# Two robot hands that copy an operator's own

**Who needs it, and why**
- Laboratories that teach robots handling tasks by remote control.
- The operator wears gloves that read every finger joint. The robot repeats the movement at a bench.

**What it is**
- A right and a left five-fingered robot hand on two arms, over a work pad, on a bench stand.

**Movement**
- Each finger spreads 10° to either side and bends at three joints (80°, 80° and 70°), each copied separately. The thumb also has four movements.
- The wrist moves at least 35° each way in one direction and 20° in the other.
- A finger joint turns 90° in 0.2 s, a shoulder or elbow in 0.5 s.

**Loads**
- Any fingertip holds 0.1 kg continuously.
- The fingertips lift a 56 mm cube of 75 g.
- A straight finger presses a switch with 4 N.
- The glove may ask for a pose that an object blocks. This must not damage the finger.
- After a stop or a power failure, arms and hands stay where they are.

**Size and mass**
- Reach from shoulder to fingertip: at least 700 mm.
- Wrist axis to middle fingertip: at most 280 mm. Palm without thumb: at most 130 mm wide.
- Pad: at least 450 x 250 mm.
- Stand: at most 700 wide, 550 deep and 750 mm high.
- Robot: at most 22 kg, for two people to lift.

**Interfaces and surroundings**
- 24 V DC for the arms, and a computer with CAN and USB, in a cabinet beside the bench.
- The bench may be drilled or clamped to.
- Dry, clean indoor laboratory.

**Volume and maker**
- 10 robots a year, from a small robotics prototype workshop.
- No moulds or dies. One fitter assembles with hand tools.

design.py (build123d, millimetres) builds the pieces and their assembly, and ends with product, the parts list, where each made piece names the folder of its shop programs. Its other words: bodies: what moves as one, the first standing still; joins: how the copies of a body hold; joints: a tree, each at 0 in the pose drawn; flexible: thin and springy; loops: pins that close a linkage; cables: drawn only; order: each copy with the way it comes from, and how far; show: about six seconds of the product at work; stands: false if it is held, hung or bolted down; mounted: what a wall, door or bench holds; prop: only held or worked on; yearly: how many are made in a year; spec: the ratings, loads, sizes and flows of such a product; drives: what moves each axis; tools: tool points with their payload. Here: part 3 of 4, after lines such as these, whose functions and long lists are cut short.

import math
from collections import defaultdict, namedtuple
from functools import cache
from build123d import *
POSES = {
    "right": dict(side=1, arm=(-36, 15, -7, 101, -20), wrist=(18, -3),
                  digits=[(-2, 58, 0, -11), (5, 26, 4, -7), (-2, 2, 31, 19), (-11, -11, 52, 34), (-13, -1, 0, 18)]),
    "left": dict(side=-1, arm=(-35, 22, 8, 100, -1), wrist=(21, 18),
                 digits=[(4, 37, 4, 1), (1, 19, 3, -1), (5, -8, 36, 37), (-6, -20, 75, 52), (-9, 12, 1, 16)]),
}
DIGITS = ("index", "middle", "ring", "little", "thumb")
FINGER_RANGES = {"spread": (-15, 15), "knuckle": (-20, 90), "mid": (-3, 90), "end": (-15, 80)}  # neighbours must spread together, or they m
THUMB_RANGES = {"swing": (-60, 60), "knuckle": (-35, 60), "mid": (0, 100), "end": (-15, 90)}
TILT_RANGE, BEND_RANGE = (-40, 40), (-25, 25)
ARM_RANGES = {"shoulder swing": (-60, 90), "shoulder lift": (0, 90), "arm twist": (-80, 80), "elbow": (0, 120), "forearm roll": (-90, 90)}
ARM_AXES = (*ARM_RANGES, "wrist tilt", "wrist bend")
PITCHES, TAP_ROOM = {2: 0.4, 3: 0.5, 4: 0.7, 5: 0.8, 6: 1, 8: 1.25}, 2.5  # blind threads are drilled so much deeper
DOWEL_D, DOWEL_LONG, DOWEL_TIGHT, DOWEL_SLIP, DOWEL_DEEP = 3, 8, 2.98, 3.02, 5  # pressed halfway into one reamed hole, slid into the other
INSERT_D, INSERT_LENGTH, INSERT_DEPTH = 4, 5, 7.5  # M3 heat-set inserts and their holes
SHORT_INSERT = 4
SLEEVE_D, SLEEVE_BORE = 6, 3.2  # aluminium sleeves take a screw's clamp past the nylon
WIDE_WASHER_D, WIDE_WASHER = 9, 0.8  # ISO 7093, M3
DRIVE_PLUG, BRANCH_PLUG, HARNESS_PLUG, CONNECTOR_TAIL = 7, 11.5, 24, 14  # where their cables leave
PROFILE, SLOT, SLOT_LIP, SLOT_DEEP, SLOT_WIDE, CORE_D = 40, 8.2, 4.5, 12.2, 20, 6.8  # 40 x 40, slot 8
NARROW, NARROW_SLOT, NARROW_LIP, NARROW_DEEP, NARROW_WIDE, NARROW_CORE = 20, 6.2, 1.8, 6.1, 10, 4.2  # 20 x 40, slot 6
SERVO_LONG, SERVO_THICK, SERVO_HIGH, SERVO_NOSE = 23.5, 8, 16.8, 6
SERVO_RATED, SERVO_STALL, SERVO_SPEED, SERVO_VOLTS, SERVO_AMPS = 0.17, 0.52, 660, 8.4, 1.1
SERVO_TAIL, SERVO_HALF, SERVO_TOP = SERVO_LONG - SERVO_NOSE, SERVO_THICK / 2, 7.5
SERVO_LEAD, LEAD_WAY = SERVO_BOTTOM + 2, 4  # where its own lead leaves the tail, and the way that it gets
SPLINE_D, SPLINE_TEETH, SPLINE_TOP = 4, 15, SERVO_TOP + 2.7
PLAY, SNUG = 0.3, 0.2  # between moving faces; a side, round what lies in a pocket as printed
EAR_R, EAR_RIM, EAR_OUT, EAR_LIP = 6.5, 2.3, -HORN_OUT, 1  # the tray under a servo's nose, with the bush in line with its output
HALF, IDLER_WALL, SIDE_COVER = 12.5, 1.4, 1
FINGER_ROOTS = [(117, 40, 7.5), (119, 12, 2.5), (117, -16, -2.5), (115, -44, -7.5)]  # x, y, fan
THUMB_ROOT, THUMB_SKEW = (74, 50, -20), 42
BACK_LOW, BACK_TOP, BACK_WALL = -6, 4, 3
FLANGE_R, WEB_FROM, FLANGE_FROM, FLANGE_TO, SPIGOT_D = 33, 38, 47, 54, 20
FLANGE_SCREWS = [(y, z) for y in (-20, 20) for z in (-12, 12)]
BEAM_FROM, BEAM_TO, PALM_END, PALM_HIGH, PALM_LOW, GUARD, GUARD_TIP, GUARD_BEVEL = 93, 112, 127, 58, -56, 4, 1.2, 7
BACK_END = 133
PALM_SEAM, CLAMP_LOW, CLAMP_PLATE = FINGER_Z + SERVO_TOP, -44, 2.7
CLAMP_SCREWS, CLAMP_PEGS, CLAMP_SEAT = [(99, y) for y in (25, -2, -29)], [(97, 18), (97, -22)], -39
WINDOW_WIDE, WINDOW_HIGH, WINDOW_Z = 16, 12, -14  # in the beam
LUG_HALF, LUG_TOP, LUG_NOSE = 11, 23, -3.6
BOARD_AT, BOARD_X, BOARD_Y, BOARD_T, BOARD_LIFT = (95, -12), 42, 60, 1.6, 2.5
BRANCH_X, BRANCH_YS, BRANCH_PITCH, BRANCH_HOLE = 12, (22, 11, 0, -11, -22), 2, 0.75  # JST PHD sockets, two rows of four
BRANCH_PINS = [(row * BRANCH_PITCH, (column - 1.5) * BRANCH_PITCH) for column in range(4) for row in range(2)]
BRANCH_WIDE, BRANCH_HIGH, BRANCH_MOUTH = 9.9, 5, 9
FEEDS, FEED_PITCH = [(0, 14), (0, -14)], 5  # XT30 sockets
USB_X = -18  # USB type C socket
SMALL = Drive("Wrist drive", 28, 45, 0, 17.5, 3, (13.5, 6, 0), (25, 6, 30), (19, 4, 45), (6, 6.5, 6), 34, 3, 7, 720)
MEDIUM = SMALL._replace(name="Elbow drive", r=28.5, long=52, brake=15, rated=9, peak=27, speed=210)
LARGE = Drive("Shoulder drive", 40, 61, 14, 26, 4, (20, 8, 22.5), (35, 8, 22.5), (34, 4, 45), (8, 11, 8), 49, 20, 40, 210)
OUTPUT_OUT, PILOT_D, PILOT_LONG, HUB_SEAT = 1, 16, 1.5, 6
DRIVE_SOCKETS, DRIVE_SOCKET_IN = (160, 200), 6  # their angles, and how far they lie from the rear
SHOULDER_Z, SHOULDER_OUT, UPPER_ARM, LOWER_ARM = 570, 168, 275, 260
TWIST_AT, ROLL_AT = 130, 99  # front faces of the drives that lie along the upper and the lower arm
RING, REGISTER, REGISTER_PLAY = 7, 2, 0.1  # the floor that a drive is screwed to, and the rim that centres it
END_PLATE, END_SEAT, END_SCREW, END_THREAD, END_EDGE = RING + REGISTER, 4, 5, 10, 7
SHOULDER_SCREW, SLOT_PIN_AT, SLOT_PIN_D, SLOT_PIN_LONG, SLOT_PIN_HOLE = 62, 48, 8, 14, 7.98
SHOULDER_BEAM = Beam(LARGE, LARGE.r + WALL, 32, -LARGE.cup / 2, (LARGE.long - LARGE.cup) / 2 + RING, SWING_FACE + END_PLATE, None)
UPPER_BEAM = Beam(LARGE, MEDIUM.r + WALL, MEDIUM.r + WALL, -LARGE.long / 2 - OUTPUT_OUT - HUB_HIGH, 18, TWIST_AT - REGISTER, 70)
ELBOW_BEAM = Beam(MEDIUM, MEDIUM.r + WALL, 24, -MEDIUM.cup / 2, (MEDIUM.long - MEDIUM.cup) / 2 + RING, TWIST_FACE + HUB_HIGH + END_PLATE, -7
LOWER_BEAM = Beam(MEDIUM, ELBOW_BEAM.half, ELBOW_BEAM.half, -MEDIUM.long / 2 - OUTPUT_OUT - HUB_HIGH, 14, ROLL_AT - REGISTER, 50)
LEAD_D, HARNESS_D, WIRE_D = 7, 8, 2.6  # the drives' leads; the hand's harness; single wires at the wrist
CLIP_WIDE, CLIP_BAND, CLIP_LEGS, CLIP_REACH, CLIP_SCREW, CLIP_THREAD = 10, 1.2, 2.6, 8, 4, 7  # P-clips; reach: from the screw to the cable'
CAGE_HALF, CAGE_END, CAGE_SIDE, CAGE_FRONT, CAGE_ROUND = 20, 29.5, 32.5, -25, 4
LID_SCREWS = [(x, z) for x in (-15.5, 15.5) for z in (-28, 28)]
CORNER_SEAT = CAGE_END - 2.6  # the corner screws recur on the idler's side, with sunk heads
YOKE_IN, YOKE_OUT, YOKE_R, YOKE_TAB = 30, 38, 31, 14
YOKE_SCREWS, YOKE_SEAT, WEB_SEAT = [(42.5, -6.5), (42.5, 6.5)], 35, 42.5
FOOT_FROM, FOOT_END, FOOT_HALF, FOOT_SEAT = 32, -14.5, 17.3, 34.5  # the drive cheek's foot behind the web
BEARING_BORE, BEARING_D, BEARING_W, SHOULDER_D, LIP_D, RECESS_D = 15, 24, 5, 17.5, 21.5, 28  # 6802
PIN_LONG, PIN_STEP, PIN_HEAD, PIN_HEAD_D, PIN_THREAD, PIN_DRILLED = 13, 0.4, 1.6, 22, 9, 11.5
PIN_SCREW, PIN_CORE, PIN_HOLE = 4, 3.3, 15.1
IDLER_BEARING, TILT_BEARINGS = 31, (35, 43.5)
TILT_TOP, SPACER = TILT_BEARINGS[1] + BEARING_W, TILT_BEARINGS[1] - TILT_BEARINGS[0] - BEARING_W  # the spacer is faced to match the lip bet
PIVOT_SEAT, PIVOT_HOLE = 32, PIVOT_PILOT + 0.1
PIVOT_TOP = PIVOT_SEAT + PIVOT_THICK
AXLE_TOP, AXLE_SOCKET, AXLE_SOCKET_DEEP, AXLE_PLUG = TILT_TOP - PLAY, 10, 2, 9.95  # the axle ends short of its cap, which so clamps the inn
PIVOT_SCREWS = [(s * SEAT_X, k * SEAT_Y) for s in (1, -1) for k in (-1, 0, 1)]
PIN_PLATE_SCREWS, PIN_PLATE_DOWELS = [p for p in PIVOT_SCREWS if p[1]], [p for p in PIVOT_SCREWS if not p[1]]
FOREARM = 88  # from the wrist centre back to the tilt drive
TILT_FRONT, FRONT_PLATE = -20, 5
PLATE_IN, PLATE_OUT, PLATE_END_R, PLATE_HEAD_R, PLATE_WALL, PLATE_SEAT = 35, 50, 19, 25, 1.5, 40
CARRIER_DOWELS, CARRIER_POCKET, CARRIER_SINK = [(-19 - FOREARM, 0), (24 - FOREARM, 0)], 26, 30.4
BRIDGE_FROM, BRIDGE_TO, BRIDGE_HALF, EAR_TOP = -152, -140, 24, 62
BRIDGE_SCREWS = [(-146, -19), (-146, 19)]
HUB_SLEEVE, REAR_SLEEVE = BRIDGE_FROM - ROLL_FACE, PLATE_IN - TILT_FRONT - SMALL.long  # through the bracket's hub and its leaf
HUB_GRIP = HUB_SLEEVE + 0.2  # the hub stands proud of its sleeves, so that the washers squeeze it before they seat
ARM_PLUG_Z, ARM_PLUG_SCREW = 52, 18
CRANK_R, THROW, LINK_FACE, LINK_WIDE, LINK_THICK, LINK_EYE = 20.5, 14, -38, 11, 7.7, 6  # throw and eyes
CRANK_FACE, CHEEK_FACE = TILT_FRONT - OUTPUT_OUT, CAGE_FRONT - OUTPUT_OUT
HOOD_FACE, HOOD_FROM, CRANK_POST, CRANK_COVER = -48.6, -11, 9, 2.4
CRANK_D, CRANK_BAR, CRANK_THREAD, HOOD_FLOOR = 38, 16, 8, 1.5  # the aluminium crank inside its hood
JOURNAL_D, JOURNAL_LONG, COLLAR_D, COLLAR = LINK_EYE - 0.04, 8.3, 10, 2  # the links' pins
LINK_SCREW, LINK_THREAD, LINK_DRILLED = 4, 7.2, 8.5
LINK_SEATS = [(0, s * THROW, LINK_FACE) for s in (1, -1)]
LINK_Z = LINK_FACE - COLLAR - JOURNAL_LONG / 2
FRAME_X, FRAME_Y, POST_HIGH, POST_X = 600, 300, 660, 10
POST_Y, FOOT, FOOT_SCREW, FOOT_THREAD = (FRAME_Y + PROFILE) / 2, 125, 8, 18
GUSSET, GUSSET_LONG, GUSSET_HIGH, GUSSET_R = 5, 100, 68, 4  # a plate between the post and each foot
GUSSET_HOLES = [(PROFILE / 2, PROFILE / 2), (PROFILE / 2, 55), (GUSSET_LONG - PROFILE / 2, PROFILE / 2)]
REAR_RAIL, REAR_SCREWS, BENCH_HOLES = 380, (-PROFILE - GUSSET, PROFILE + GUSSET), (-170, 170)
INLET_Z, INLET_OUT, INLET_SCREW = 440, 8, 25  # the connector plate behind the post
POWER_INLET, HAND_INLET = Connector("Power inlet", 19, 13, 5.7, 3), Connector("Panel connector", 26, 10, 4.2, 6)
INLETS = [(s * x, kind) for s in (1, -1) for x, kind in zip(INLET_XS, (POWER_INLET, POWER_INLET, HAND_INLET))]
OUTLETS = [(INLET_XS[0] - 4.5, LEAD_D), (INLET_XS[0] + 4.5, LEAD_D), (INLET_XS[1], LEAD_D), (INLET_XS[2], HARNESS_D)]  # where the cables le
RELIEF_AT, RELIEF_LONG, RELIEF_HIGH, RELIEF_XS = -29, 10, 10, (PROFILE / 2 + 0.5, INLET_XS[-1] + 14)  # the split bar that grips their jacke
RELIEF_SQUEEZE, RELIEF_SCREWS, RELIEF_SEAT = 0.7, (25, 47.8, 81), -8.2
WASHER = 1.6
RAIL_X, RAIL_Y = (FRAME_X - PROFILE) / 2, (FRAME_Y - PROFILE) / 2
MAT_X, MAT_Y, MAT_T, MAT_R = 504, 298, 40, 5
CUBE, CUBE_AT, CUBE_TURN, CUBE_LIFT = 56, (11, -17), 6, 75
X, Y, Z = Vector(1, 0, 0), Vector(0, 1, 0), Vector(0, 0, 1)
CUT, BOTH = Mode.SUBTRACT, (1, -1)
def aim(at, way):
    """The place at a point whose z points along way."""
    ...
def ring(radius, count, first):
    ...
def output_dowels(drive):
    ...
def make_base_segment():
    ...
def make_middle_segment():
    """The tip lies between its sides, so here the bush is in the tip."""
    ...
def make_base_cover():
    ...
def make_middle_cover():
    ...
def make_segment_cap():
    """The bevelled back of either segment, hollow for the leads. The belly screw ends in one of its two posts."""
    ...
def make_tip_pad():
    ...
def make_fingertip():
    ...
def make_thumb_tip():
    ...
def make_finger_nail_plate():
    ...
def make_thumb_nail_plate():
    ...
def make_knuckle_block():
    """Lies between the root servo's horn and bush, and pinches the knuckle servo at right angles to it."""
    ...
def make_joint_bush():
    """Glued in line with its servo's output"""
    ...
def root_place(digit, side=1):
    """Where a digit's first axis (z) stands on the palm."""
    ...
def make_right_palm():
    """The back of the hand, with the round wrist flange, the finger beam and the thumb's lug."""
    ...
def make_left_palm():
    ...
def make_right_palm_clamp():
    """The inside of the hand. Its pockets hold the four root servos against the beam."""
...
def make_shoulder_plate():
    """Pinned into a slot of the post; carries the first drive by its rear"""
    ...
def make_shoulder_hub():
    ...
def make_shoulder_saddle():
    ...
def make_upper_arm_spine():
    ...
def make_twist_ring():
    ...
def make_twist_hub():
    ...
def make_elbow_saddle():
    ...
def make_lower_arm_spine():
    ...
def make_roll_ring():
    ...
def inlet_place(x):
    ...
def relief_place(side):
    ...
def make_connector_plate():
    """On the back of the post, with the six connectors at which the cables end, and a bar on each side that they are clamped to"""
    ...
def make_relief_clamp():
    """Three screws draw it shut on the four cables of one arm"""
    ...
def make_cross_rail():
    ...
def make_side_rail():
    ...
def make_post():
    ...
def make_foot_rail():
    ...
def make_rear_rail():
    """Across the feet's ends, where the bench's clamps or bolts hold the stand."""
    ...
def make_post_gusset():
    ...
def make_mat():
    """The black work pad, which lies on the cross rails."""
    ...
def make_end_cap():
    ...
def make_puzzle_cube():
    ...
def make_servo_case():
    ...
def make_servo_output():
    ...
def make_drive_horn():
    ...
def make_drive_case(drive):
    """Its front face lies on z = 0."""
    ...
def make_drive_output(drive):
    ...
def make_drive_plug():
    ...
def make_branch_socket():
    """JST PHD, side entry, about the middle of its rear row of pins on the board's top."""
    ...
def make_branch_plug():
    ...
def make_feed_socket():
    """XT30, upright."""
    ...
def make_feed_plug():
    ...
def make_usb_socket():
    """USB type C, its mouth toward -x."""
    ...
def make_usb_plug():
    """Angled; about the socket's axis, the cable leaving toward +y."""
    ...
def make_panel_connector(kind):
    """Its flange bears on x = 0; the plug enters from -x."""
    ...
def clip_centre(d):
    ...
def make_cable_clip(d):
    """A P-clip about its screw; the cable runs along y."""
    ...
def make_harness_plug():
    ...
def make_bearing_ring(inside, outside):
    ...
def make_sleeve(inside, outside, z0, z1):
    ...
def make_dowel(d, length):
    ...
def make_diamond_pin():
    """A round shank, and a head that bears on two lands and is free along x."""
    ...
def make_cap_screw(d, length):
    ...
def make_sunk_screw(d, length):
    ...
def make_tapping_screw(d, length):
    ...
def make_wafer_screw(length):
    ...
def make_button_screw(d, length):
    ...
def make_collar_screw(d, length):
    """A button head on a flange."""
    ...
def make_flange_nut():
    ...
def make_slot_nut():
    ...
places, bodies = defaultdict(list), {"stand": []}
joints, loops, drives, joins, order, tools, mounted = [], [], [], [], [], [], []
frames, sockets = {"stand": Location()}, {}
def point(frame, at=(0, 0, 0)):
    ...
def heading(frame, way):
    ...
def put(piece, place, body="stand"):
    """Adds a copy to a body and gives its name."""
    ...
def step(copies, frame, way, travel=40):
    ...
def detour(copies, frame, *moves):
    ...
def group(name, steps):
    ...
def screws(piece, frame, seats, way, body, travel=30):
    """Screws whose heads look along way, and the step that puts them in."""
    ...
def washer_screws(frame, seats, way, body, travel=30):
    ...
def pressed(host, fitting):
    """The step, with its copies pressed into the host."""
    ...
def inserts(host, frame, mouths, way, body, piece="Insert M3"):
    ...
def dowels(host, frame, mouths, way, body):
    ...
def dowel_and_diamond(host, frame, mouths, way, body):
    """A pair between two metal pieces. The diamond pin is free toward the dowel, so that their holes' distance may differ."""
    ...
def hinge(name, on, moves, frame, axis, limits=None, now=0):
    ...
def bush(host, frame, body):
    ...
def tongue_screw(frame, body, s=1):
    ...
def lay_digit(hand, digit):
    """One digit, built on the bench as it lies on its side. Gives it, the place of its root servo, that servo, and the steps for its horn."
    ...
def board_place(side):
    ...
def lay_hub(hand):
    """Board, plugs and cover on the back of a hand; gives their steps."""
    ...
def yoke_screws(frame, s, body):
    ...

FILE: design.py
def lay_hand(hand):
    """The palm with its five digits, the hub, the yoke's web and the drive cheek."""
    side, body = POSES[hand]["side"], f"{hand} hand"
    frame = frames[body]
    *digits, (thumb, swing, swing_servo, swing_horn) = [lay_digit(hand, digit) for digit in DIGITS]
    palm, clamp, web, cheek = (put(piece, frame, body) for piece in (f"{hand.title()} palm", f"{hand.title()} palm clamp", "Yoke web", "Drive cheek"))
    steps = [{"put": [clamp]}]
    for finger, seat, servo, horn in digits:
        steps += [bush(clamp, seat, body), step(servo, seat, Y, 25), detour([finger], seat, (-Y, 2), (X, 30), (Y, 120)), *horn]
    fingers = group(f"{hand} fingers", steps)
    web = group(f"{hand} web", [{"put": [web]}, *[inserts(web, frame, [(x, s * YOKE_IN, z) for x, z in YOKE_SCREWS], s * Y, body) for s in BOTH]])
    nuts = [put("Flange nut", frame * Plane.YZ.offset(FLANGE_TO - 4).location * Pos(*p), body) for p in FLANGE_SCREWS]
    return group(f"{hand} palm", [
        {"put": [palm]}, inserts(palm, frame, [(x, side * y, PALM_SEAM) for x, y in CLAMP_SCREWS], -Z, body),
        bush(palm, swing, body), detour(swing_servo, swing, (Y, EAR_RIM + PLAY), (X, 30)), tongue_screw(swing, body, -side),
        *[detour(nuts[k::2], frame, (X, 8), (way, 40)) for k, way in enumerate((-Z, Z))], step(web, frame, -X),
        screws("Flange screw", frame, [(WEB_SEAT, y, z) for y, z in FLANGE_SCREWS[2:]], -X, body), step(cheek, frame, -X),
        screws("Foot screw", frame, [(FOOT_SEAT, y, z) for y, z in FLANGE_SCREWS[:2]], -X, body, 80), yoke_screws(frame, -1, body),
        dowels(cheek, frame * CHEEK_HUB, output_dowels(SMALL), -Z, body), detour([thumb], swing, (-Y, 2), (X, 40)), *swing_horn,
        detour([fingers], frame, (-Z, 10), (X, 120)), screws("Clamp screw", frame, [(x, side * y, CLAMP_SEAT) for x, y in CLAMP_SCREWS], -Z, body), *lay_hub(hand)])


def actuator(drive, name, on, moves, frame, sense, angle, limits, plugged, zero=0):
    """A drive about the z of frame, which turns by sense for a positive angle. Gives its case and output."""
    frames[name], frames[f"{name} output"] = frame, frame * Rot(0, 0, sense * (zero + angle))
    unit = [put(f"{drive.name} case", frame, on), put(f"{drive.name} output", frames[f"{name} output"], moves)]
    hinge(name, on, moves, frame, sense * Z, limits, angle)
    drives.append({"joint": name, "by": unit, "rated": drive.rated, "peak": drive.peak, "speed": drive.speed, "brake": bool(drive.brake)})
    sockets[name] = [(on, frame * Rot(0, 0, a) * Pos(drive.r, 0, DRIVE_SOCKET_IN - drive.long)) for a in plugged]
    return unit


def hub_screws(drive, name, body, travel):
    return screws("Hub screw" if drive.screw == 3 else "Flange screw", frames[f"{name} output"], [(*p, OUTPUT_OUT + HUB_SEAT) for p in ring(*drive.output)], Z, body, travel)

def ring_screws(drive, name, body):
    return screws("Plate screw" if drive.screw == 3 else "Flange screw", frames[name], [(*p, RING - drive.screw) for p in ring(*drive.front)], Z, body)


def drive_plugs(unit, name, *way_out):
    steps = [detour([put("Drive plug", place, body)], place, (X, 8), *way_out) for body, place in sockets[name]]
    joins.extend([s["put"][0], unit[0], "press"] for s in steps)
    return steps


def slot_bolts(piece, faces, grip):
    """A slot nut, a washer and a screw at each place on a profile's face."""
    return ([put(name, face * Pos(0, 0, z)) for face in faces] for name, z in (("Slot nut", -SLOT_LIP), ("Frame washer", grip), (piece, grip + WASHER)))


def bearing(place, housing, outer_body, pin, inner_body):
    rings = [put("Bearing outer ring", place, outer_body), put("Bearing inner ring", place, inner_body)]
    joins.extend([[rings[0], housing, "press"], [rings[1], pin, "press"]])
    return rings


def on_rear(drive, k):
    return (*ring(*drive.rear)[k], drive.long / 2 + drive.brake), -Z


# Each clip: its link, its screw, the hole's mouth and way, and the way from there to the cable, as for the right arm
CLIPS = {
    "lift": ("shoulder", "Clip screw", *on_rear(LARGE, 3), -X),
    "twist in": ("upper arm", "Clip screw", *side_holes(UPPER_BEAM)[0], X - Z),
    "twist out": ("upper arm", "Clip screw", *side_holes(UPPER_BEAM)[1], X + Z),
    "elbow in": ("elbow link", "Clip screw", (ELBOW_BEAM.rib, 0, ELBOW_BEAM.top), -Z, -X - Y),
    "elbow out": ("elbow link", "Collar screw", *on_rear(MEDIUM, 2), Y - X),
    "upper harness": ("upper arm", "Clip screw", *back_hole(UPPER_BEAM), Y),
    "middle harness": ("elbow link", "Clip screw", *back_hole(ELBOW_BEAM), Y),
    "lower harness": ("lower arm", "Clip screw", *side_holes(LOWER_BEAM)[1], -X),
}


def clip_place(hand, name):
    link, _, *vectors = CLIPS[name]
    mouth, way, toward = (Vector(x, POSES[hand]["side"] * y, z) for x, y, z in vectors)
    return frames[f"{hand} {link}"] * Plane(mouth, x_dir=toward, z_dir=-way).location


def arm_link(name, beam, beam_piece, plate_piece, output):
    """A beam with its end plate, and the two pins that will enter the output."""
    frame, out = frames[name], outward(beam)
    bar, plate = put(beam_piece, frame, name), put(plate_piece, frame, name)
    return group(name, [{"put": [bar]}, *dowel_and_diamond(bar, frame, end_dowels(beam), out, name), step(plate, frame, out),
                        screws("End screw", frame, [Vector(p) + END_SEAT * out for p in end_screws(beam)], out, name),
                        *dowel_and_diamond(bar if beam.end > 0 else plate, output * Pos(0, 0, OUTPUT_OUT), output_dowels(beam.drive), -Z, name)])


def lay_arm(hand):
    """Five drives and four links, from the post to the forearm's hub."""
    side, angles = POSES[hand]["side"], POSES[hand]["arm"]
    axes, links = [f"{hand} {axis}" for axis in ARM_RANGES], ["stand"] + [f"{hand} {link}" for link in ("shoulder", "upper arm", "elbow link", "lower arm", "forearm")]
    post = Pos(POST_X, POST_Y, SHOULDER_Z) * Rot(0, 0, 90 + side * 90) * Rot(-side * 90, 0, 0)
    shoulder = post * Rot(side * angles[0], 0, 0) * Pos(SHOULDER_OUT, 0, 0)
    upper = shoulder * Rot(0, 0, side * (90 - angles[1]))
    elbow = upper * Rot(side * (90 + angles[2]), 0, 0) * Pos(UPPER_ARM, 0, 0)
    lower = elbow * Rot(0, 0, side * angles[3])
    frames.update(zip(links[1:], (shoulder, upper, elbow, lower, lower * Rot(side * angles[4], 0, 0) * Pos(LOWER_ARM, 0, 0))))
    plate = post * Pos(PROFILE / 2, 0, 0) * ALONG * Rot(0, 0, 180)
    chain = [(LARGE, plate * Pos(0, 0, RING + LARGE.long + LARGE.brake), side, 0, (SHOULDER_BEAM, "Shoulder saddle", "Shoulder hub")),
             (LARGE, shoulder * crosswise(LARGE, side), side, -90, (UPPER_BEAM, "Upper arm spine", "Twist ring")),
             (MEDIUM, upper * Pos(TWIST_AT, 0, 0) * ALONG, side, 90, (ELBOW_BEAM, "Elbow saddle", "Twist hub")),
             (MEDIUM, elbow * crosswise(MEDIUM, side), -side, 0, (LOWER_BEAM, "Lower arm spine", "Roll ring")),
             (SMALL, lower * Pos(ROLL_AT, 0, 0) * ALONG, side, 0, None)]
    bracket = put("Forearm bracket", frames[links[-1]], links[-1])
    for k, ((drive, at, sense, zero, pieces), limits) in enumerate(zip(chain, ARM_RANGES.values())):
        plugged = DRIVE_SOCKETS[::side if k == 2 else -side][:1 if drive is LARGE else 2]  # in, then out
        unit = actuator(drive, axes[k], links[k], links[k + 1], at, sense, angles[k], limits, plugged, zero)
        if k:
            order.extend([step(unit, at, -Z, 90) if k % 2 else detour(unit, at, (-Z, 5), (-X, 90)), ring_screws(drive, axes[k], links[k])])
        else:
            nuts, washers, bolts = slot_bolts("Shoulder bolt", [plate * Rot(0, 0, s * 90) * Pos(SHOULDER_SCREW, 0, 0) for s in BOTH], END_PLATE)
            base = put("Shoulder plate", plate)
            first = group(f"{hand} first drive", [{"put": [base]}, pressed(base, screws("Slot pin", plate, [(0, s * SLOT_PIN_AT, RING - 1) for s in BOTH], -Z, "stand")),
                                                  step(unit, plate, Z), screws("Flange screw", plate, [(*p, RING - HUB_SEAT) for p in ring(*LARGE.rear)], -Z, "stand")])
            order.extend([step(nuts, Location(), Z, 190), step(first, plate, Z), step(washers, plate, Z, 80), step(bolts, plate, Z, 100)])
        if pieces:
            link = arm_link(links[k + 1], *pieces, frames[f"{axes[k]} output"])
            fastening = [hub_screws(drive, axes[k], links[k + 1], 160)]
        else:
            hub = frames[links[-1]] * BRACKET_HUB
            link = group(links[-1], [{"put": [bracket]}, dowels(bracket, hub, output_dowels(SMALL), -Z, links[-1])])
            fastening = [screws("Hub sleeve", hub, ring(*SMALL.output), Z, links[-1], 160),
                         *washer_screws(hub, [(*p, HUB_GRIP) for p in ring(*SMALL.output)], Z, links[-1], 160)]
        order.extend([*drive_plugs(unit, axes[k]), step(link, at, Z, 100), *fastening])
    for name, (link, screw, *_) in CLIPS.items():
        body, at = f"{hand} {link}", clip_place(hand, name)
        order.extend([step(put("Harness clip" if name.endswith("harness") else "Cable clip", at, body), at, Z, 12), screws(screw, at, [(0, 0, CLIP_LEGS)], Z, body, 12)])
    return bracket


def panel_connector(kind, frame, body):
    """A connector in its window, with its two screws."""
    connector = put(kind.name, frame, body)
    order.extend([step(connector, frame, -X, 16), screws("Connector screw", frame, [(-2, s * ARM_PLUG_SCREW, 0) for s in BOTH], -X, body, 12)])
    return connector


def lay_wrist(hand, bracket):
    """Tilt drive, cage, yoke and hand, on the forearm's bracket. Both arms take the same wrist."""
    side, (raised, bend) = POSES[hand]["side"], POSES[hand]["wrist"]
    in_arm, in_cage, in_hand, in_crank, tilt_axis, bend_axis = (f"{hand} {name}" for name in ("forearm", "cage", "hand", "crank", "wrist tilt", "wrist bend"))
    arm, tilt = frames[in_arm], side * raised
    mid = frames[in_cage] = arm * Rot(0, 0, tilt)
    yoke = frames[in_hand] = mid * Rot(0, bend, 0)
    hub = arm * Pos(-FOREARM, 0, 0)
    throw = hub * Rot(0, 0, tilt)

    # Two parallel links take the crank's turn to the cage
    tilt_drive = actuator(SMALL, tilt_axis, in_arm, in_crank, hub * Pos(0, 0, TILT_FRONT) * Rot(180, 0, 0), -side, raised, TILT_RANGE, DRIVE_SOCKETS[::-side], 90)
    hinge(f"{hand} cage pivot", in_arm, in_cage, arm * Pos(0, 0, TILT_BEARINGS[1]), Z)
    links = []
    for s, name in zip(BOTH, (f"{hand} link a", f"{hand} link b")):
        pivot = throw * Pos(0, s * THROW, LINK_Z)
        links.append(put("Link", pivot * Rot(0, 0, -tilt) * Pos(0, 0, -LINK_THICK / 2), name))
        hinge(f"{name} pivot", in_crank, name, pivot, Z)
        loops.append({"between": [name, in_cage], "at": point(mid, (0, s * THROW, LINK_Z)), "axis": heading(arm, Z)})
    bend_drive = actuator(SMALL, bend_axis, in_cage, in_hand, mid * Pos(0, CAGE_FRONT, 0) * Rot(90, 0, 0), -1, bend, BEND_RANGE, DRIVE_SOCKETS[:1])

    cage, carrier, cheek, crank = put("Cage", mid, in_cage), put("Bearing carrier", arm, in_arm), put("Idler cheek", yoke, in_hand), put("Crank", throw, in_crank)
    axle, pin_plate, shell = put("Pivot flange", mid, in_cage), put("Pin plate", mid, in_cage), put("Outer plate", arm, in_arm)
    joins.append([shell, carrier, "snap"])
    bend_pin = put("Pivot pin", mid * aim((0, IDLER_BEARING + BEARING_W, 0), Y), in_cage)
    inner, outer = (step(bearing(arm * Pos(0, 0, z), carrier, in_arm, axle, in_cage), arm, way, 15) for z, way in zip(TILT_BEARINGS, (-Z, Z)))
    spacer = step(put("Pivot spacer", mid * Pos(0, 0, TILT_BEARINGS[0] + BEARING_W), in_cage), arm, Z, 15)
    carrier = group(f"{hand} carrier", [{"put": [carrier]}, inner])
    cheek = group(f"{hand} idler cheek", [{"put": [cheek]}, step(bearing(mid * aim((0, IDLER_BEARING, 0), Y), cheek, in_hand, bend_pin, in_cage), mid, Y, 15)])
    lid = group(f"{hand} bend drive", [{"put": bend_drive}, step(put("Cage lid", mid, in_cage), mid, -Y),
                                       screws("Lid screw", mid, [(x, -CAGE_END, z) for x, z in ring(*SMALL.front)], -Y, in_cage)])
    pin_plate = group(f"{hand} pin plate", [{"put": [pin_plate]}, pressed(pin_plate, screws("Link pin", mid, LINK_SEATS, -Z, in_cage))])
    gimbal = group(f"{hand} gimbal", [
        {"put": [cage]}, inserts(cage, mid, [(x, CAGE_FRONT, z) for x, z in LID_SCREWS], -Y, in_cage),
        *[inserts(cage, mid, [(*p, s * PIVOT_SEAT) for p in holes], s * Z, in_cage, "Short insert") for s, holes in zip(BOTH, (PIVOT_SCREWS, PIN_PLATE_SCREWS))],
        dowels(cage, mid, [(*p, -PIVOT_SEAT) for p in PIN_PLATE_DOWELS], -Z, in_cage), step(pin_plate, mid, -Z),
        screws("Lid screw", mid, [(*p, LINK_FACE) for p in PIN_PLATE_SCREWS], -Z, in_cage),
        step(axle, mid, Z), screws("Pivot flange screw", mid, [(*p, PIVOT_TOP) for p in PIVOT_SCREWS], Z, in_cage),
        step(carrier, arm, Z), spacer, outer, step(put("Pivot cap", mid * Pos(0, 0, TILT_TOP), in_cage), arm, Z), screws("Pivot screw", mid, [(0, 0, TILT_TOP + PIN_HEAD)], Z, in_cage),
        screws("Connector screw", mid, [(x, CORNER_SEAT, z) for x, z in LID_SCREWS], Y, in_cage),
        step(cheek, mid, Y), step(bend_pin, mid, Y), screws("Pivot screw", mid, [(0, CAGE_FRONT + SMALL.long + PLAY, 0)], -Y, in_cage),
        step(lid, mid, -Y, 70), screws("Lid screw", mid, [(x, -CAGE_END, z) for x, z in LID_SCREWS], -Y, in_cage), *drive_plugs(bend_drive, bend_axis)])
    crank = group(in_crank, [{"put": [crank]}, pressed(crank, screws("Link pin", throw, LINK_SEATS, -Z, in_crank)),
                             *dowel_and_diamond(crank, throw * CRANK_HUB, output_dowels(SMALL), -Z, in_crank)])
    outlet = arm * Pos(BRIDGE_FROM, 0, ARM_PLUG_Z)
    plug = put("Harness plug", outlet, in_arm)
    joins.append([plug, panel_connector(HAND_INLET, outlet, in_arm), "press"])
    order.extend([
        step(plug, arm, -X, 10), inserts(bracket, arm, [(*p, TILT_FRONT) for p in BRIDGE_SCREWS], -Z, in_arm), dowels(bracket, arm, [(*p, PLATE_IN) for p in CARRIER_DOWELS], Z, in_arm),
        step(tilt_drive, arm, -Z, 60), *drive_plugs(tilt_drive, tilt_axis, (Z, 70)), step(put("Inner plate", arm, in_arm), arm, -Z),
        screws("Plate screw", arm, [(x - FOREARM, y, TILT_FRONT - 3.5) for x, y in ring(*SMALL.front)], -Z, in_arm),
        step(crank, arm, -Z), screws("Hub screw", throw, [(*p, CRANK_FACE - HUB_SEAT) for p in CRANK_SCREWS], -Z, in_crank, 40), step(put("Crank hood", throw, in_crank), arm, -Z),
        screws("Rear sleeve", arm, [(*p, PLATE_IN - REAR_SLEEVE) for p in REAR_HOLES], Z, in_arm), step(gimbal, arm, Z, 110), step(links, arm, -Z),
        *[screws("Link screw", frame * Pos(0, 0, -COLLAR - JOURNAL_LONG), LINK_SEATS, -Z, body) for frame, body in ((throw, in_crank), (mid, in_cage))],
        screws("Rear screw", arm, [(*p, PLATE_SEAT) for p in REAR_HOLES], Z, in_arm, 40),  # once the links have set the drive's place
        screws("Plate screw", arm, [(*p, TILT_FRONT - 3.5) for p in BRIDGE_SCREWS], -Z, in_arm), step(shell, arm, Z),
        step(put("Crank cover", throw, in_crank), arm, -Z), screws("Hood screw", throw, [(0, 0, HOOD_FACE - CRANK_COVER)], -Z, in_crank)])
    palm = lay_hand(hand)
    order.extend([detour([palm], yoke, (-Y, 8), (X, 70)), hub_screws(SMALL, bend_axis, in_hand, 40), yoke_screws(yoke, 1, in_hand)])


def lay_stand():
    """The frame with its post, the mat and the cube."""
    world, mid = Location(), PROFILE / 2
    sides = [put("Side rail", Pos(s * RAIL_X, 0, PROFILE + mid) * Rot(0, 0, 90)) for s in BOTH]
    crosses = [put("Cross rail", Pos(0, s * RAIL_Y, mid) * Rot(180, 0, 0)) for s in BOTH]
    post = put("Post", Plane((POST_X, POST_Y, POST_HIGH / 2), x_dir=Z, z_dir=Y).location)
    deep = PROFILE - SLOT_DEEP
    nuts, washers, bolts = slot_bolts("Frame screw", [Plane((s * RAIL_X, t * RAIL_Y, PROFILE), x_dir=-t * Y, z_dir=-Z).location for t in BOTH for s in BOTH], deep)
    order.extend([{"put": sides}, step(nuts[:2], world, Y), step(nuts[2:], world, -Y), step(crosses, world, -Z), step(washers, world, -Z), step(bolts, world, -Z, 60)])
    nuts, washers, bolts = slot_bolts("Frame screw", [Plane((POST_X, FRAME_Y / 2, mid), x_dir=X, z_dir=Y).location], deep)
    order.extend([step(nuts, world, X, 320), step(post, world, Y), step(washers, world, Y), step(bolts, world, Y, 60)])
    for s in BOTH:
        side, (pivot, upper, rear) = POST_X + s * mid, [(FRAME_Y / 2 + y, z) for y, z in GUSSET_HOLES]
        foot = put("Foot rail", Plane((side + s * (GUSSET + mid), (FRAME_Y + FOOT) / 2, mid), x_dir=Y, z_dir=s * X).location)
        gusset = put("Post gusset", Plane((side + min(0, s * GUSSET), FRAME_Y / 2, 0), x_dir=Y, z_dir=X).location)
        nuts, washers, bolts = slot_bolts("Gusset bolt", [Plane((side + s * GUSSET, *rear), x_dir=-Y, z_dir=-s * X).location], GUSSET)
        braced = group(f"foot {len(places['Foot rail'])}", [{"put": [foot]}, step(nuts, world, Y, 70), *[step(copy, world, -s * X) for copy in (gusset, washers, bolts)]])
        low, high = (list(slot_bolts(piece, [Plane((side, *p), x_dir=Z, z_dir=s * X).location], grip))
                     for piece, p, grip in (("Foot bolt", pivot, deep + GUSSET), ("Gusset bolt", upper, GUSSET)))
        order.extend([step(low[0] + high[0], world, Z, POST_HIGH), step(braced, world, s * X), *[step(low[k] + high[k], world, s * X, 60) for k in (1, 2)]])
        mounted.append(foot)
    rear = Pos(POST_X, (FRAME_Y + NARROW) / 2 + FOOT, mid)
    mounted.append(put("Rear rail", rear))
    order.append(step(mounted[-1], world, Y))
    order.extend(screws(piece, rear, [(x, NARROW / 2 + y, 0) for x in REAR_SCREWS], Y, "stand", 50) for piece, y in (("Rail washer", 0), ("Rail screw", WASHER)))
    panel = frames["inlets"] = Plane((POST_X, POST_Y + mid, INLET_Z), x_dir=-X, z_dir=Y).location
    nuts, washers, bolts = slot_bolts("Panel bolt", [panel * Rot(0, 0, s * 90) * Pos(INLET_SCREW, 0, 0) for s in BOTH], INLET_OUT)
    plate, bars = put("Connector plate", panel), [panel * relief_place(s) for s in BOTH]
    plate = group("connector plate", [{"put": [plate]}, *[inserts(plate, bar, [(x, 0, 0) for x in RELIEF_SCREWS], -Y, "stand") for bar in bars]])
    order.extend([step(nuts, world, Z, POST_HIGH), step(plate, world, Y, 50), step(washers, world, Y), step(bolts, world, Y)])
    for x, kind in INLETS:
        panel_connector(kind, panel * inlet_place(x), "stand")
    for bar in bars:
        order.extend([step(put("Relief clamp", bar), bar, -Y), *washer_screws(bar, [(x, RELIEF_SEAT, 0) for x in RELIEF_SCREWS], -Y, "stand")])
    for t in BOTH:
        caps = [put("End cap", Plane((s * RAIL_X, t * FRAME_Y / 2, PROFILE + mid), x_dir=t * X, z_dir=-t * Y).location) for s in BOTH]
        joins.extend([cap, side, "press"] for cap, side in zip(caps, sides))
        order.append(step(caps, world, t * Y))
    mat = put("Mat", Pos(0, 0, PROFILE + MAT_T / 2))
    spot = Pos(*CUBE_AT, PROFILE + MAT_T + CUBE / 2) * Rot(0, 0, CUBE_TURN)
    cube = put("Puzzle cube", spot, "cube")
    joints.append({"name": "cube", "type": "slide", "on": "stand", "moves": "cube", "at": point(spot), "axis": [0, 0, 1], "range": [0, CUBE_LIFT], "loose": True})
    joins.extend([mat, cross, "rests"] for cross in crosses)
    order.extend(step(copy, world, Z, 60) for copy in (mat, cube))
    mounted.extend(crosses)


lay_stand()
for hand in POSES:
    lay_wrist(hand, lay_arm(hand))
post_cap = put("End cap", Plane((POST_X, POST_Y, POST_HIGH), x_dir=X, z_dir=-Z).location)
joins.append([post_cap, "Post-1", "press"])
order.append(step(post_cap, Location(), Z))


# ================================================================ Cables
BLACK, RED, WHITE = "black rubber", "#a3202c plastic", "#d9d4d2 plastic"
# The loose ways from each hub to its forearm, first on the hand and then on the forearm: USB, and the two feeds
HUB_WAYS = {
    "right": [([(62, 43, 21), (48, 28, 44), (33, 12, 70)], [(9, 13, 83), (-33, 16, 69), (-82, 13, 61)]),
              ([(92, -10, 44), (50, -22, 70)], [(-18, -10, 83), (-85, -10, 82)]),
              ([(94, -38, 42), (82, -52, 62), (60, -56, 82), (35, -47, 81), (21, -44, 62)], [(12, -47, 34), (-30, -42, 34), (-90, -26, 52)])],
    "left": [([(66, -27, 9)], [(43, -94, -14), (6, -111, 12), (-31, -68, 29), (-91, -18, 56)]),
             ([(89, 8, 45), (68, 14, 59), (33, 8, 67), (5, 3, 58)], [(-22, 14, 52), (-90, 6, 52)]),
             ([(90, 42, 48), (50, 47, 66), (14, 42, 61)], [(15, 43, 42), (-30, 40, 44), (-90, 20, 53)])],
}
# The way to each drive through its clips, as for the right arm: from the post to the first three, then from drive to drive
CHAIN_WAYS = [
    [("post", (-47, -46, 462)), ("post", (-64, -38, 486)), ("post", (-62, 59, 506)), ("post", (-55, 65, 524))],
    [("post", (-58, -65, 426)), ("post", (-77, -89, 435)), ("shoulder", (20, 10, 51)), ("lift", (0, -1, 0)), ("shoulder", (27, -89, 59)), ("shoulder", (10, -114, 49)),
     ("shoulder", (-22, -103, 27))],
    [("post", (-86, -53, 446)), ("post", (-112, -36, 491)), ("post", (-92, 11, 519)), ("upper arm", (40, 53, -71)), ("twist in", (1, 0, 1)),
     ("upper arm", (97, 74, 32)), ("upper arm", (91, 51, 54))],
    [("upper arm", (65, -48, 56)), ("upper arm", (47, -67, 24)), ("twist out", (1, 0, -1)), ("upper arm", (140, -57, -41)), ("upper arm", (149, -56, -13)),
     ("elbow link", (-118, 14, 20)), ("elbow in", (1, -1, 0)), ("elbow link", (-50, -51, 5)), ("elbow link", (-35, -53, 12))],
    [("elbow link", (-3, -77, 27)), ("elbow link", (-44, -62, 43)), ("elbow out", (1, 1, 0)), ("lower arm", (2, -57, 67)), ("lower arm", (16, -67, 76)),
     ("lower arm", (54, -57, 78))],
    [("lower arm", (65, 49, 54)), ("lower arm", (80, 63, 47)), ("forearm", (-148, 48, 30)), ("forearm", (-135, 29, 20))],
    [("forearm", (-135, -64, 7)), ("forearm", (-94, -60, 11)), ("forearm", (-70, -35, 16))],
]
# The hand's harness, from the post to the forearm, with a loop of slack at each joint
HARNESS_WAY = [("post", (-115, -64, 454)), ("post", (-143, -14, 484)), ("post", (-120, 20, 499)), ("upper arm", (12, 73, -48)), ("upper harness", (1, 0, 0)),
               ("upper arm", (136, 88, -67)), ("upper arm", (136, 102, -24)), ("elbow link", (-119, 18, -55)), ("middle harness", (1, 0, 0)),
               ("elbow link", (0, -30, -105)), ("lower arm", (-8, -21, -118)), ("lower harness", (0, 0, 1)), ("lower arm", (26, -41, 0)), ("lower arm", (-2, -55, 24)),
               ("lower arm", (-26, -50, 50)), ("lower arm", (-21, -13, 84)), ("lower arm", (5, 5, 85)), ("forearm", (-209, 0, 63))]
# A digit's leads, with their headings where these are fixed: the round loop over the middle joint, the two ways under the first cap, and the knuckle servo's way
JOINT_LOOP = [(3.5, -5.5, 9), (-2.5, 1, 15), (-7.5, 6.5, 25, 0, 0, 1), (-7.5, 0.5, 32, 0, -1, 0), (-6.5, -5.5, 22.5, 0, 0, -1)]
CAP_WAYS = [[(10, -6.5, 12.5), (-2.5, -5.5, 17)], [(24, -3.5, 12.5, -1, 0, 0), (-2.5, -2.5, 17.5)]]
KNUCKLE_WAY = [(7.5, -8, 5, 0, 0, 1)]
FINGER_WAYS = [[(17, -14.5, 23.5)], [(10, -10, 14), (18, -13, 24)], [(15.5, -9.5, 18.5), (19, -15.5, 25.5)], [(14, -8.5, 19.5), (20, -14.5, 26)]]  # up beside the first cap
LUG_ARCH = [(-24, 0, SERVO_LEAD, -1, 0, 0), (-30, -2, -2), (-22, -15, 21), (-12, -17, 12)]  # the lead of the thumb's root servo
LEAD_PITCH = 2.2  # side by side
cables = []


def via(body, at, way=None, flip=1, place=None):
    """A cable's point on a body, with its heading where that is fixed; flip mirrors both for the left side."""
    place = frames[body] if place is None else place
    return body, Vector(point(place, (at[0], flip * at[1], at[2]))), way and Vector(heading(place, (way[0], flip * way[1], way[2])))


def cable(d, finishes, points, apart=Z, fan=1):
    """One cable, or a bundle of wires that lie fan diameters apart between their ends."""
    ways = [way for _, _, way in points]
    for k in range(1, len(points) - 1):
        before, after = points[k][1] - points[k - 1][1], points[k + 1][1] - points[k][1]
        if ways[k] is None:
            ways[k] = (before / before.length**2 + after / after.length**2).normalized()
    aside = [(apart - ways[0] * apart.dot(ways[0])).normalized()]
    for a, b in zip(ways, ways[1:]):
        aside.append(aside[-1] - (a + b) * (aside[-1].dot(b) / (1 + a.dot(b))))
    count = len(finishes)
    for finish, (u, v) in zip(finishes, ring(d / 2 / math.sin(math.pi / count) if count > 1 else 0, count, 180)):
        shifts = [(n * u + way.cross(n) * v) * wide for way, n, wide in zip(ways, aside, (1, *[fan] * (len(points) - 2), 1))]
        cables.append({"d": d, "finish": finish, "through": [[body, list(at + shift), list(way)] for (body, at, _), way, shift in zip(points, ways, shifts)]})


def wire_digit(hand, digit):
    """Each servo's own lead runs to the digit's plug on the hub. The arches behind the knuckles are their slack."""
    side, palm, thumb = POSES[hand]["side"], f"{hand} hand", digit == "thumb"
    links = [palm] + [f"{hand} {digit} {link}" for link in ("block", "first", "second")]
    root = frames[palm] * root_place(digit, side)

    def on(body, *points, flip=1, place=None):
        return [via(body, p[:3], p[3:] or None, flip, place) for p in points]

    x, z = BOARD_AT[0] + BRANCH_X + BRANCH_PLUG, BACK_TOP + BOARD_LIFT + BOARD_T + BRANCH_HIGH / 2
    for k, axis in enumerate(THUMB_RANGES if thumb else FINGER_RANGES):
        servo, row = frames[f"{hand} {digit} {axis}"], (k - 1.5) * LEAD_PITCH
        y = BOARD_AT[1] + BRANCH_YS[(DIGITS.index(digit) + 1) % len(DIGITS)] + side * BRANCH_PINS[2 * k][1]
        way = on(links[k], (-SERVO_TAIL, SERVO_LEAD, 0, -1, 0, 0), place=servo)
        if k == 3:
            way += on(links[3], *JOINT_LOOP)
        if k:
            way += on(links[2], *CAP_WAYS[k - 2]) if k > 1 else on(links[1], *KNUCKLE_WAY)
        if thumb:  # past the lug, under the back of the hand, and up between the first two fingers
            if k:
                way += on(links[1], (4 + 2 * row, -13, 15 + row), flip=side)
            else:
                way += on(palm, *LUG_ARCH, flip=side, place=root)
            low = THUMB_ROOT[2] - WINDOW_Z + row
            way += on(palm, (low, -LUG_HALF - 2.5, -HALF, 0, 0, -1), flip=side, place=root)
            way += on(palm, (BEAM_TO, 36, WINDOW_Z - row), (BACK_END + 7 + row, 25, BACK_LOW + 2), (BACK_END, 15 + side * row, z + 2), flip=side)
        else:
            gap = FINGER_ROOTS[DIGITS.index(digit)][1] + side * (row - 12)
            if not k:  # round the beam and through its window
                window = FINGER_ROOTS[DIGITS.index(digit)][1] - 4 * side, WINDOW_Z - 1
                way += on(palm, (-25, 0, SERVO_LEAD + 1.5), place=root) + on(palm, (BEAM_FROM + 2, *window, 1, 0, 0), (BEAM_TO, *window), flip=side)
            way += on(links[1], *FINGER_WAYS[k]) + on(palm, (BACK_END + 6 + k, (2 * gap + y) / 3, z + k), (BACK_END - 2, (gap + 3 * y) / 4, z + 3 + k), flip=side)
        cable(1, (BLACK, WHITE), way + on(palm, (x, y, z, -1, 0, 0), flip=side), Vector(heading(servo, Y)))


def wire_arm(hand):
    side, palm, forearm = POSES[hand]["side"], f"{hand} hand", f"{hand} forearm"

    def on(d, name, at):
        """A point on the post or on a link; or both ends of a clip, which the cable passes along at."""
        if name in CLIPS:
            body, _, way = via(f"{hand} {CLIPS[name][0]}", at, at, side)
            reach, high = clip_centre(d)
            middle = Vector(point(clip_place(hand, name), (reach, 0, high)))
            return [(body, middle - way * s * CLIP_WIDE / 2, way) for s in BOTH]
        return [via("stand", (POST_X + side * at[0], POST_Y + at[1], at[2])) if name == "post" else via(f"{hand} {name}", at, None, side)]

    def along(way, d=LEAD_D):
        return [p for stop in way for p in on(d, *stop)]

    def inlet(k):
        """From a connector's tail through the relief bar."""
        return [via("stand", (side * OUTLETS[k][0], 0, z), (0, 0, -1), place=frames["inlets"]) for z in (INLET_OUT - CONNECTOR_TAIL, RELIEF_AT - RELIEF_LONG / 2)]

    last, back = None, (-1, 0, 0)
    for k, (axis, way) in enumerate(zip(ARM_AXES, CHAIN_WAYS)):
        (body, first), *others = sockets[f"{hand} {axis}"]
        lead = (LEAD_D, [BLACK]) if axis in ARM_RANGES else (WIRE_D, (RED, BLACK, BLACK))
        cable(*lead, [*(last or inlet(k)), *along(way), via(body, (DRIVE_PLUG, 0, 0), back, place=first)])
        last = [via(body, (DRIVE_PLUG, 0, 0), (1, 0, 0), place=place) for _, place in others]
    cable(HARNESS_D, [BLACK], [*inlet(-1), *along(HARNESS_WAY, HARNESS_D), via(forearm, (BRIDGE_FROM - HARNESS_PLUG, 0, ARM_PLUG_Z), (1, 0, 0))])
    top = frames[palm] * board_place(side) * Pos(0, 0, BOARD_T)
    plugs = [via(palm, (USB_X - 10.5, 22, 1.6), (0, 1, 0), side, top)] + [via(palm, (*p, 15), (0, 0, 1), side, top) for p in FEEDS]
    for plug, (near, far), y, (d, finishes) in zip(plugs, HUB_WAYS[hand], (8, 0, -8), [(3.2, [WHITE])] + 2 * [(1.8, (RED, BLACK))]):
        end = via(forearm, (BRIDGE_FROM + CONNECTOR_TAIL, y, ARM_PLUG_Z), back, side)
        cable(d, finishes, [plug, *[via(palm, p) for p in near], *[via(forearm, p) for p in far], end], Vector(heading(top, Y)), 2.4)


for hand in POSES:
    wire_arm(hand)
    for digit in DIGITS:
        wire_digit(hand, digit)


OPEN = [(9, -5, 5, 0), (3, -5, 5, 0), (-3, -5, 5, 0), (-11, -5, 5, 0), (10, -25, 0, -10)]
READY = [(-13, 48, 12, 12), (-13, 56, 27, -10), (-14, 0, 15, 10), (-15, -5, 15, 10), (-11, -8, 13, -12)]
GRIP = [(-13, 62.1, 12, 12), (-13, 70.1, 27, -10), *READY[2:4], (-11, 6, 13, -12)]  # three pads press on two opposite faces, the thumb's between the fingers'
FIST = [(0, 70, 75, 50), (0, 70, 75, 50), (0, 70, 75, 50), (0, 70, 75, 50), (25, -5, 55, 50)]
POINT = [(4, 35, 15, 10), *FIST[1:4], (10, -15, 10, 10)]
WAVE, NEAR, TAP = (25, 40, 25, 75, 60, -20, -15), (-38, 15, -3, 92, 4, 19, -5), (-38, 15, -3, 92, 4, 19, 19.6)
LIFTS = [(-17, 23, -37, 96, -67, -2, -20), (-17.7, 23.9, -36.6, 100, -66.7, -3.1, -17.2),
         (-18.3, 24.8, -36.3, 103.9, -66.6, -4.3, -14.6), (-18.8, 25.5, -35.9, 107.6, -66.5, -5.4, -11.9),
         (-19, 26.3, -35.6, 111.2, -66.1, -6.5, -9.1), (-19.2, 26.9, -35.2, 114.7, -66, -7.5, -6.3)]


def posture(hand, arm=(), digits=()):
    pose = POSES[hand]
    values = {f"{hand} {axis}": round(to - now, 1) for axis, to, now in zip(ARM_AXES, arm, pose["arm"] + pose["wrist"])}
    for digit, angles, drawn in zip(DIGITS, digits, pose["digits"]):
        values.update({f"{hand} {digit} {axis}": to - now for axis, to, now in zip(THUMB_RANGES if digit == "thumb" else FINGER_RANGES, angles, drawn)})
    return values


def carry(*levels):
    return [{"move": {**posture("right", LIFTS[k]), "cube": CUBE_LIFT * k / (len(LIFTS) - 1)}, "seconds": 0.15, "steady": True} for k in levels]


show = [
    {"move": {**posture("right", LIFTS[-1], OPEN), **posture("left", WAVE, OPEN)}, "seconds": 1.1},
    {"move": {**posture("right", LIFTS[0], READY), **posture("left", digits=FIST)}, "seconds": 0.8},
    {"move": posture("right", digits=GRIP), "seconds": 0.3},
    *carry(1, 2, 3, 4, 5),
    {"move": posture("left", NEAR, POINT), "seconds": 1},
    {"move": posture("left", TAP), "seconds": 0.3},
    {"move": posture("left", NEAR), "seconds": 0.3},
    *carry(4, 3, 2, 1, 0),
    {"move": posture("right", digits=READY), "seconds": 0.3},
    {"move": posture("right", LIFTS[-1]), "seconds": 0.4},
    {"move": {drive["joint"]: 0 for drive in drives}, "seconds": 0.7},
]


def made(folder, material="PA12", finish="#e6e1dc plastic"):
    return {"folder": folder, "material": material, "finish": finish}


def bought(name, material, finish, grams, *threads):
    return {"bought": name, "material": material, "finish": finish, "grams": grams, **({"threads": list(threads)} if threads else {})}


def thread(d, start, end, male=False):
    return {"male": male, "d": d, "pitch": PITCHES[d], "from": list(start), "to": list(end)}


def machined(name, *threads):
    return {name: {**made(name.lower().replace(" ", "_"), "aluminium 6061-T6", "aluminium"), **({"threads": list(threads)} if threads else {})}}

def beam_piece(name, beam, clip_holes=(), deep=CLIP_THREAD):
    return machined(name, *[thread(END_SCREW, p, Vector(p) - END_THREAD * outward(beam)) for p in end_screws(beam)],
                    *[thread(CLIP_SCREW, p, Vector(p) + deep * way) for p, way in clip_holes])


def drive_pieces(drive, name, case_grams, output_grams):
    def holes(pattern, z, deep):
        return [thread(drive.screw, (*p, z), (*p, z + deep)) for p in ring(*pattern)]

    return {f"{drive.name} case": bought(name, "aluminium", "black paint", case_grams, *holes(drive.front, 0, -drive.deep[1]), *holes(drive.rear, -drive.long - drive.brake, drive.deep[2])),
            f"{drive.name} output": bought(name, "steel", "steel", output_grams, *holes(drive.output, OUTPUT_OUT, -drive.deep[0]))}


def servo_pieces():
    name = (f"micro servo KST X08N Plus, without lugs, {SERVO_LONG} x {SERVO_THICK} x {SERVO_HIGH}, coreless motor, steel gears, potentiometer, "
            f"pulse input on a fixed lead, {SERVO_VOLTS} V {SERVO_AMPS} A, {SERVO_STALL} N m")
    return {"Servo case": bought(name, "aluminium", "#3c141c paint", 8),
            "Servo output": bought(name, "steel", "steel", 1, thread(2, (0, SPLINE_TOP, 0), (0, SPLINE_TOP - 4.5, 0)))}


if __name__ == "__main__":
    def copies(name, shape):
        return [place * shape for place in places[name]]

    assembly = Compound(children=[
        *copies("Cross rail", make_cross_rail()),  # Cross rail
        *copies("Side rail", make_side_rail()),  # Side rail
        *copies("Post", make_post()),  # Post
        *copies("Foot rail", make_foot_rail()),  # Foot rail
        *copies("Rear rail", make_rear_rail()),  # Rear rail
        *copies("End cap", make_end_cap()),  # End cap
        *copies("Connector plate", make_connector_plate()),  # Connector plate
        *copies("Relief clamp", make_relief_clamp()),  # Relief clamp
        *copies("Post gusset", make_post_gusset()),  # Post gusset
        *copies("Mat", make_mat()),  # Mat
        *copies("Puzzle cube", make_puzzle_cube()),  # Puzzle cube
        *copies("Shoulder plate", make_shoulder_plate()),  # Shoulder plate
        *copies("Shoulder hub", make_shoulder_hub()),  # Shoulder hub
        *copies("Shoulder saddle", make_shoulder_saddle()),  # Shoulder saddle
        *copies("Upper arm spine", make_upper_arm_spine()),  # Upper arm spine
        *copies("Twist ring", make_twist_ring()),  # Twist ring
        *copies("Twist hub", make_twist_hub()),  # Twist hub
        *copies("Elbow saddle", make_elbow_saddle()),  # Elbow saddle
        *copies("Lower arm spine", make_lower_arm_spine()),  # Lower arm spine
        *copies("Roll ring", make_roll_ring()),  # Roll ring
        *copies("Forearm bracket", make_forearm_bracket()),  # Forearm bracket
        *copies("Inner plate", make_inner_plate()),  # Inner plate
        *copies("Outer plate", make_outer_plate()),  # Outer plate
        *copies("Bearing carrier", make_bearing_carrier()),  # Bearing carrier
        *copies("Pin plate", make_pin_plate()),  # Pin plate
        *copies("Crank", make_crank()),  # Crank
        *copies("Crank hood", make_crank_hood()),  # Crank hood
        *copies("Crank cover", make_crank_cover()),  # Crank cover
        *copies("Link", make_link()),  # Link
        *copies("Cage", make_cage()),  # Cage
        *copies("Cage lid", make_cage_lid()),  # Cage lid
        *copies("Pivot pin", make_pivot_pin()),  # Pivot pin
        *copies("Pivot flange", make_pivot_flange()),  # Pivot flange
        *copies("Pivot spacer", make_pivot_spacer()),  # Pivot spacer
        *copies("Pivot cap", make_pivot_cap()),  # Pivot cap
        *copies("Link pin", make_link_pin()),  # Link pin
        *copies("Drive cheek", make_drive_cheek()),  # Drive cheek
        *copies("Idler cheek", make_idler_cheek()),  # Idler cheek
        *copies("Yoke web", make_yoke_web()),  # Yoke web
        *copies("Right palm", make_right_palm()),  # Right palm
        *copies("Left palm", make_left_palm()),  # Left palm
        *copies("Right palm clamp", make_right_palm_clamp()),  # Right palm clamp
        *copies("Left palm clamp", make_left_palm_clamp()),  # Left palm clamp
        *copies("Hub board", make_hub_board()),  # Hub board
        *copies("Hub cover", make_hub_cover()),  # Hub cover
        *copies("Knuckle block", make_knuckle_block()),  # Knuckle block
        *copies("Base segment", make_base_segment()),  # Base segment
        *copies("Middle segment", make_middle_segment()),  # Middle segment
        *copies("Base cover", make_base_cover()),  # Base cover
        *copies("Middle cover", make_middle_cover()),  # Middle cover
        *copies("Segment cap", make_segment_cap()),  # Segment cap
        *copies("Joint bush", make_joint_bush()),  # Joint bush
        *copies("Fingertip", make_fingertip()),  # Fingertip
        *copies("Thumb tip", make_thumb_tip()),  # Thumb tip
        *copies("Finger nail plate", make_finger_nail_plate()),  # Finger nail plate
        *copies("Thumb nail plate", make_thumb_nail_plate()),  # Thumb nail plate
        *copies("Tip pad", make_tip_pad()),  # Tip pad
        *copies("Servo case", make_servo_case()),  # Servo case
        *copies("Servo output", make_servo_output()),  # Servo output
        *copies("Drive horn", make_drive_horn()),  # Drive horn
        *copies("Wrist drive case", make_drive_case(SMALL)),  # Wrist drive case
        *copies("Wrist drive output", make_drive_output(SMALL)),  # Wrist drive output
        *copies("Elbow drive case", make_drive_case(MEDIUM)),  # Elbow drive case
        *copies("Elbow drive output", make_drive_output(MEDIUM)),  # Elbow drive output
        *copies("Shoulder drive case", make_drive_case(LARGE)),  # Shoulder drive case
        *copies("Shoulder drive output", make_drive_output(LARGE)),  # Shoulder drive output
        *copies("Bearing inner ring", make_bearing_ring(BEARING_BORE, 17.9)),  # Bearing inner ring
        *copies("Bearing outer ring", make_bearing_ring(18.1, BEARING_D)),  # Bearing outer ring
        *copies("Panel connector", make_panel_connector(HAND_INLET)),  # Panel connector
        *copies("Power inlet", make_panel_connector(POWER_INLET)),  # Power inlet
        *copies("Cable clip", make_cable_clip(LEAD_D)),  # Cable clip
        *copies("Harness clip", make_cable_clip(HARNESS_D)),  # Harness clip
        *copies("Harness plug", make_harness_plug()),  # Harness plug
        *copies("Drive plug", make_drive_plug()),  # Drive plug
        *copies("Branch socket", make_branch_socket()),  # Branch socket
        *copies("Branch plug", make_branch_plug()),  # Branch plug
        *copies("Feed socket", make_feed_socket()),  # Feed socket
        *copies("Feed plug", make_feed_plug()),  # Feed plug
        *copies("USB socket", make_usb_socket()),  # USB socket
        *copies("USB plug", make_usb_plug()),  # USB plug
        *copies("Horn screw", make_wafer_screw(4)),  # Horn screw
        *copies("Arm screw", make_wafer_screw(6)),  # Arm screw
        *copies("Pinch screw", make_tapping_screw(2, 16)),  # Pinch screw
        *copies("Servo screw", make_tapping_screw(2, 25)),  # Servo screw
        *copies("Tip screw", make_tapping_screw(2, 6)),  # Tip screw
        *copies("Cover screw", make_tapping_screw(2, 18)),  # Cover screw
        *copies("Connector screw", make_tapping_screw(2.9, 9.5)),  # Connector screw
        *copies("Dowel", make_dowel(DOWEL_D, DOWEL_LONG)),  # Dowel
        *copies("Diamond pin", make_diamond_pin()),  # Diamond pin
        *copies("Slot pin", make_dowel(SLOT_PIN_D, SLOT_PIN_LONG)),  # Slot pin
        *copies("Insert M3", make_sleeve(3, INSERT_D, -INSERT_LENGTH, 0)),  # Insert M3
        *copies("Short insert", make_sleeve(3, INSERT_D, -SHORT_INSERT, 0)),  # Short insert
        *copies("Hub sleeve", make_sleeve(SLEEVE_BORE, SLEEVE_D, 0, HUB_SLEEVE)),  # Hub sleeve
        *copies("Rear sleeve", make_sleeve(SLEEVE_BORE, SLEEVE_D, 0, REAR_SLEEVE)),  # Rear sleeve
        *copies("Wide washer", make_sleeve(SLEEVE_BORE, WIDE_WASHER_D, 0, WIDE_WASHER)),  # Wide washer
        *copies("Washer screw", make_cap_screw(3, 14)),  # Washer screw
        *copies("Hood screw", make_sunk_screw(3, 20)),  # Hood screw
        *copies("Plate screw", make_cap_screw(3, 8)),  # Plate screw
        *copies("Hub screw", make_cap_screw(3, 10)),  # Hub screw
        *copies("Clamp screw", make_cap_screw(3, 20)),  # Clamp screw
        *copies("Rear screw", make_cap_screw(3, 20)),  # Rear screw
        *copies("Flange screw", make_cap_screw(4, 12)),  # Flange screw
        *copies("Flange nut", make_flange_nut()),  # Flange nut
        *copies("Lid screw", make_sunk_screw(3, 10)),  # Lid screw
        *copies("Pivot screw", make_sunk_screw(4, 10)),  # Pivot screw
        *copies("Pivot flange screw", make_sunk_screw(3, 6)),  # Pivot flange screw
        *copies("Foot screw", make_cap_screw(4, 20)),  # Foot screw
        *copies("Link screw", make_button_screw(LINK_SCREW, 6)),  # Link screw
        *copies("End screw", make_cap_screw(END_SCREW, 12)),  # End screw
        *copies("Clip screw", make_button_screw(CLIP_SCREW, 8)),  # Clip screw
        *copies("Collar screw", make_collar_screw(3, 8)),  # Collar screw
        *copies("Rail screw", make_cap_screw(FOOT_SCREW, 35)),  # Rail screw
        *copies("Rail washer", make_sleeve(8.4, 16, 0, WASHER)),  # Rail washer
        *copies("Frame screw", make_cap_screw(6, 40)),  # Frame screw
        *copies("Frame washer", make_sleeve(6.4, 12, 0, WASHER)),  # Frame washer
        *copies("Slot nut", make_slot_nut()),  # Slot nut
        *copies("Shoulder bolt", make_cap_screw(6, 20)),  # Shoulder bolt
        *copies("Panel bolt", make_cap_screw(6, 20)),  # Panel bolt
        *copies("Gusset bolt", make_cap_screw(6, 16)),  # Gusset bolt
        *copies("Foot bolt", make_cap_screw(6, 45)),  # Foot bolt
    ])

product = {
    "name": "Pair of five-fingered robot hands on two arms",
    "yearly": 10,
    "stands": False,
    "mounted": mounted,  # the bench's own clamps or bolts hold the rear rail, and are left out
    "pieces": {
        **{name: made(name.lower().replace(" ", "_")) for name in (
            "Knuckle block", "Base segment", "Middle segment", "Base cover", "Middle cover", "Segment cap", "Fingertip", "Thumb tip", "Finger nail plate", "Thumb nail plate",
            "Right palm", "Left palm", "Right palm clamp", "Left palm clamp", "Yoke web", "Drive cheek", "Idler cheek", "Cage", "Cage lid",
            "Outer plate", "Inner plate", "Forearm bracket", "Crank hood", "Crank cover", "Link", "Connector plate", "Relief clamp")},
        **{name: made(name.lower().replace(" ", "_"), "aluminium 6063-T6", "aluminium") for name in ("Cross rail", "Side rail", "Rear rail", "Post")},
        "Foot rail": {**made("foot_rail", "aluminium 6063-T6", "aluminium"), "threads": [thread(FOOT_SCREW, (FOOT / 2, 0, 0), (FOOT / 2 - FOOT_THREAD, 0, 0))]},
        **machined("Shoulder plate"), **machined("Shoulder hub"), **machined("Twist ring"), **machined("Twist hub"), **machined("Roll ring"),
        **beam_piece("Shoulder saddle", SHOULDER_BEAM),
        **beam_piece("Upper arm spine", UPPER_BEAM, UPPER_HOLES),
        **beam_piece("Elbow saddle", ELBOW_BEAM, [back_hole(ELBOW_BEAM)], ELBOW_BEAM.deep),
        **beam_piece("Lower arm spine", LOWER_BEAM, LOWER_HOLES),
        **machined("Pivot pin", thread(PIN_SCREW, (0, 0, -PIN_LONG), (0, 0, PIN_THREAD - PIN_LONG))),
        **machined("Pivot flange", thread(PIN_SCREW, *[(0, 0, AXLE_TOP - AXLE_SOCKET_DEEP - z) for z in (0, PIN_THREAD)])),
        **machined("Pivot spacer"), **machined("Pivot cap"), **machined("Bearing carrier"), **machined("Pin plate"),
        **machined("Crank", thread(3, (0, 0, LINK_FACE), (0, 0, LINK_FACE + CRANK_THREAD))),
        "Tip pad": made("tip_pad", "rubber NR", "#e6e1dc plastic"),
        "Joint bush": made("joint_bush", "brass C360", "brass"),
        "Link pin": {**made("link_pin", "stainless steel 303", "stainless steel"),
                     "threads": [thread(LINK_SCREW, *[(0, 0, COLLAR + JOURNAL_LONG - z) for z in (0, LINK_THREAD)])]},
        "Post gusset": made("post_gusset", "aluminium 6061-T6", "aluminium"),
        "Hub board": made("hub_board", "FR4", "green plastic"),
        "Hub cover": made("hub_cover", "PETG", "clear"),
        "Mat": made("mat", "foam", "black rubber"),
        "End cap": bought("end cap for profile 40 x 40, slot 8, push-in", "PA6-GF30", "#d8d4d0 plastic", 8),
        "Puzzle cube": {**bought("puzzle cube 56 mm", "ABS", "#b9c23c plastic", 75), "prop": True},
        **servo_pieces(),
        "Drive horn": bought("servo horn, aluminium, one arm, 15-tooth spline 4 mm", "aluminium", "aluminium", 0.5),
        "Arm screw": bought("wafer head thread-forming screw 2x6", "steel", "zinc steel", 0.18, {**thread(2, (0, 0, 0), (0, 0, -6), True), "pitch": -0.9}),
        "Horn screw": bought("wafer head screw M2x4", "steel", "zinc steel", 0.15, thread(2, (0, 0, 0), (0, 0, -4), True)),
        **drive_pieces(SMALL, "joint actuator 4310, 56 x 46, brushless, planetary 10:1, two encoders, CAN driver, 24 V 2.5 A, 3 N m, 7 N m peak", 250, 50),
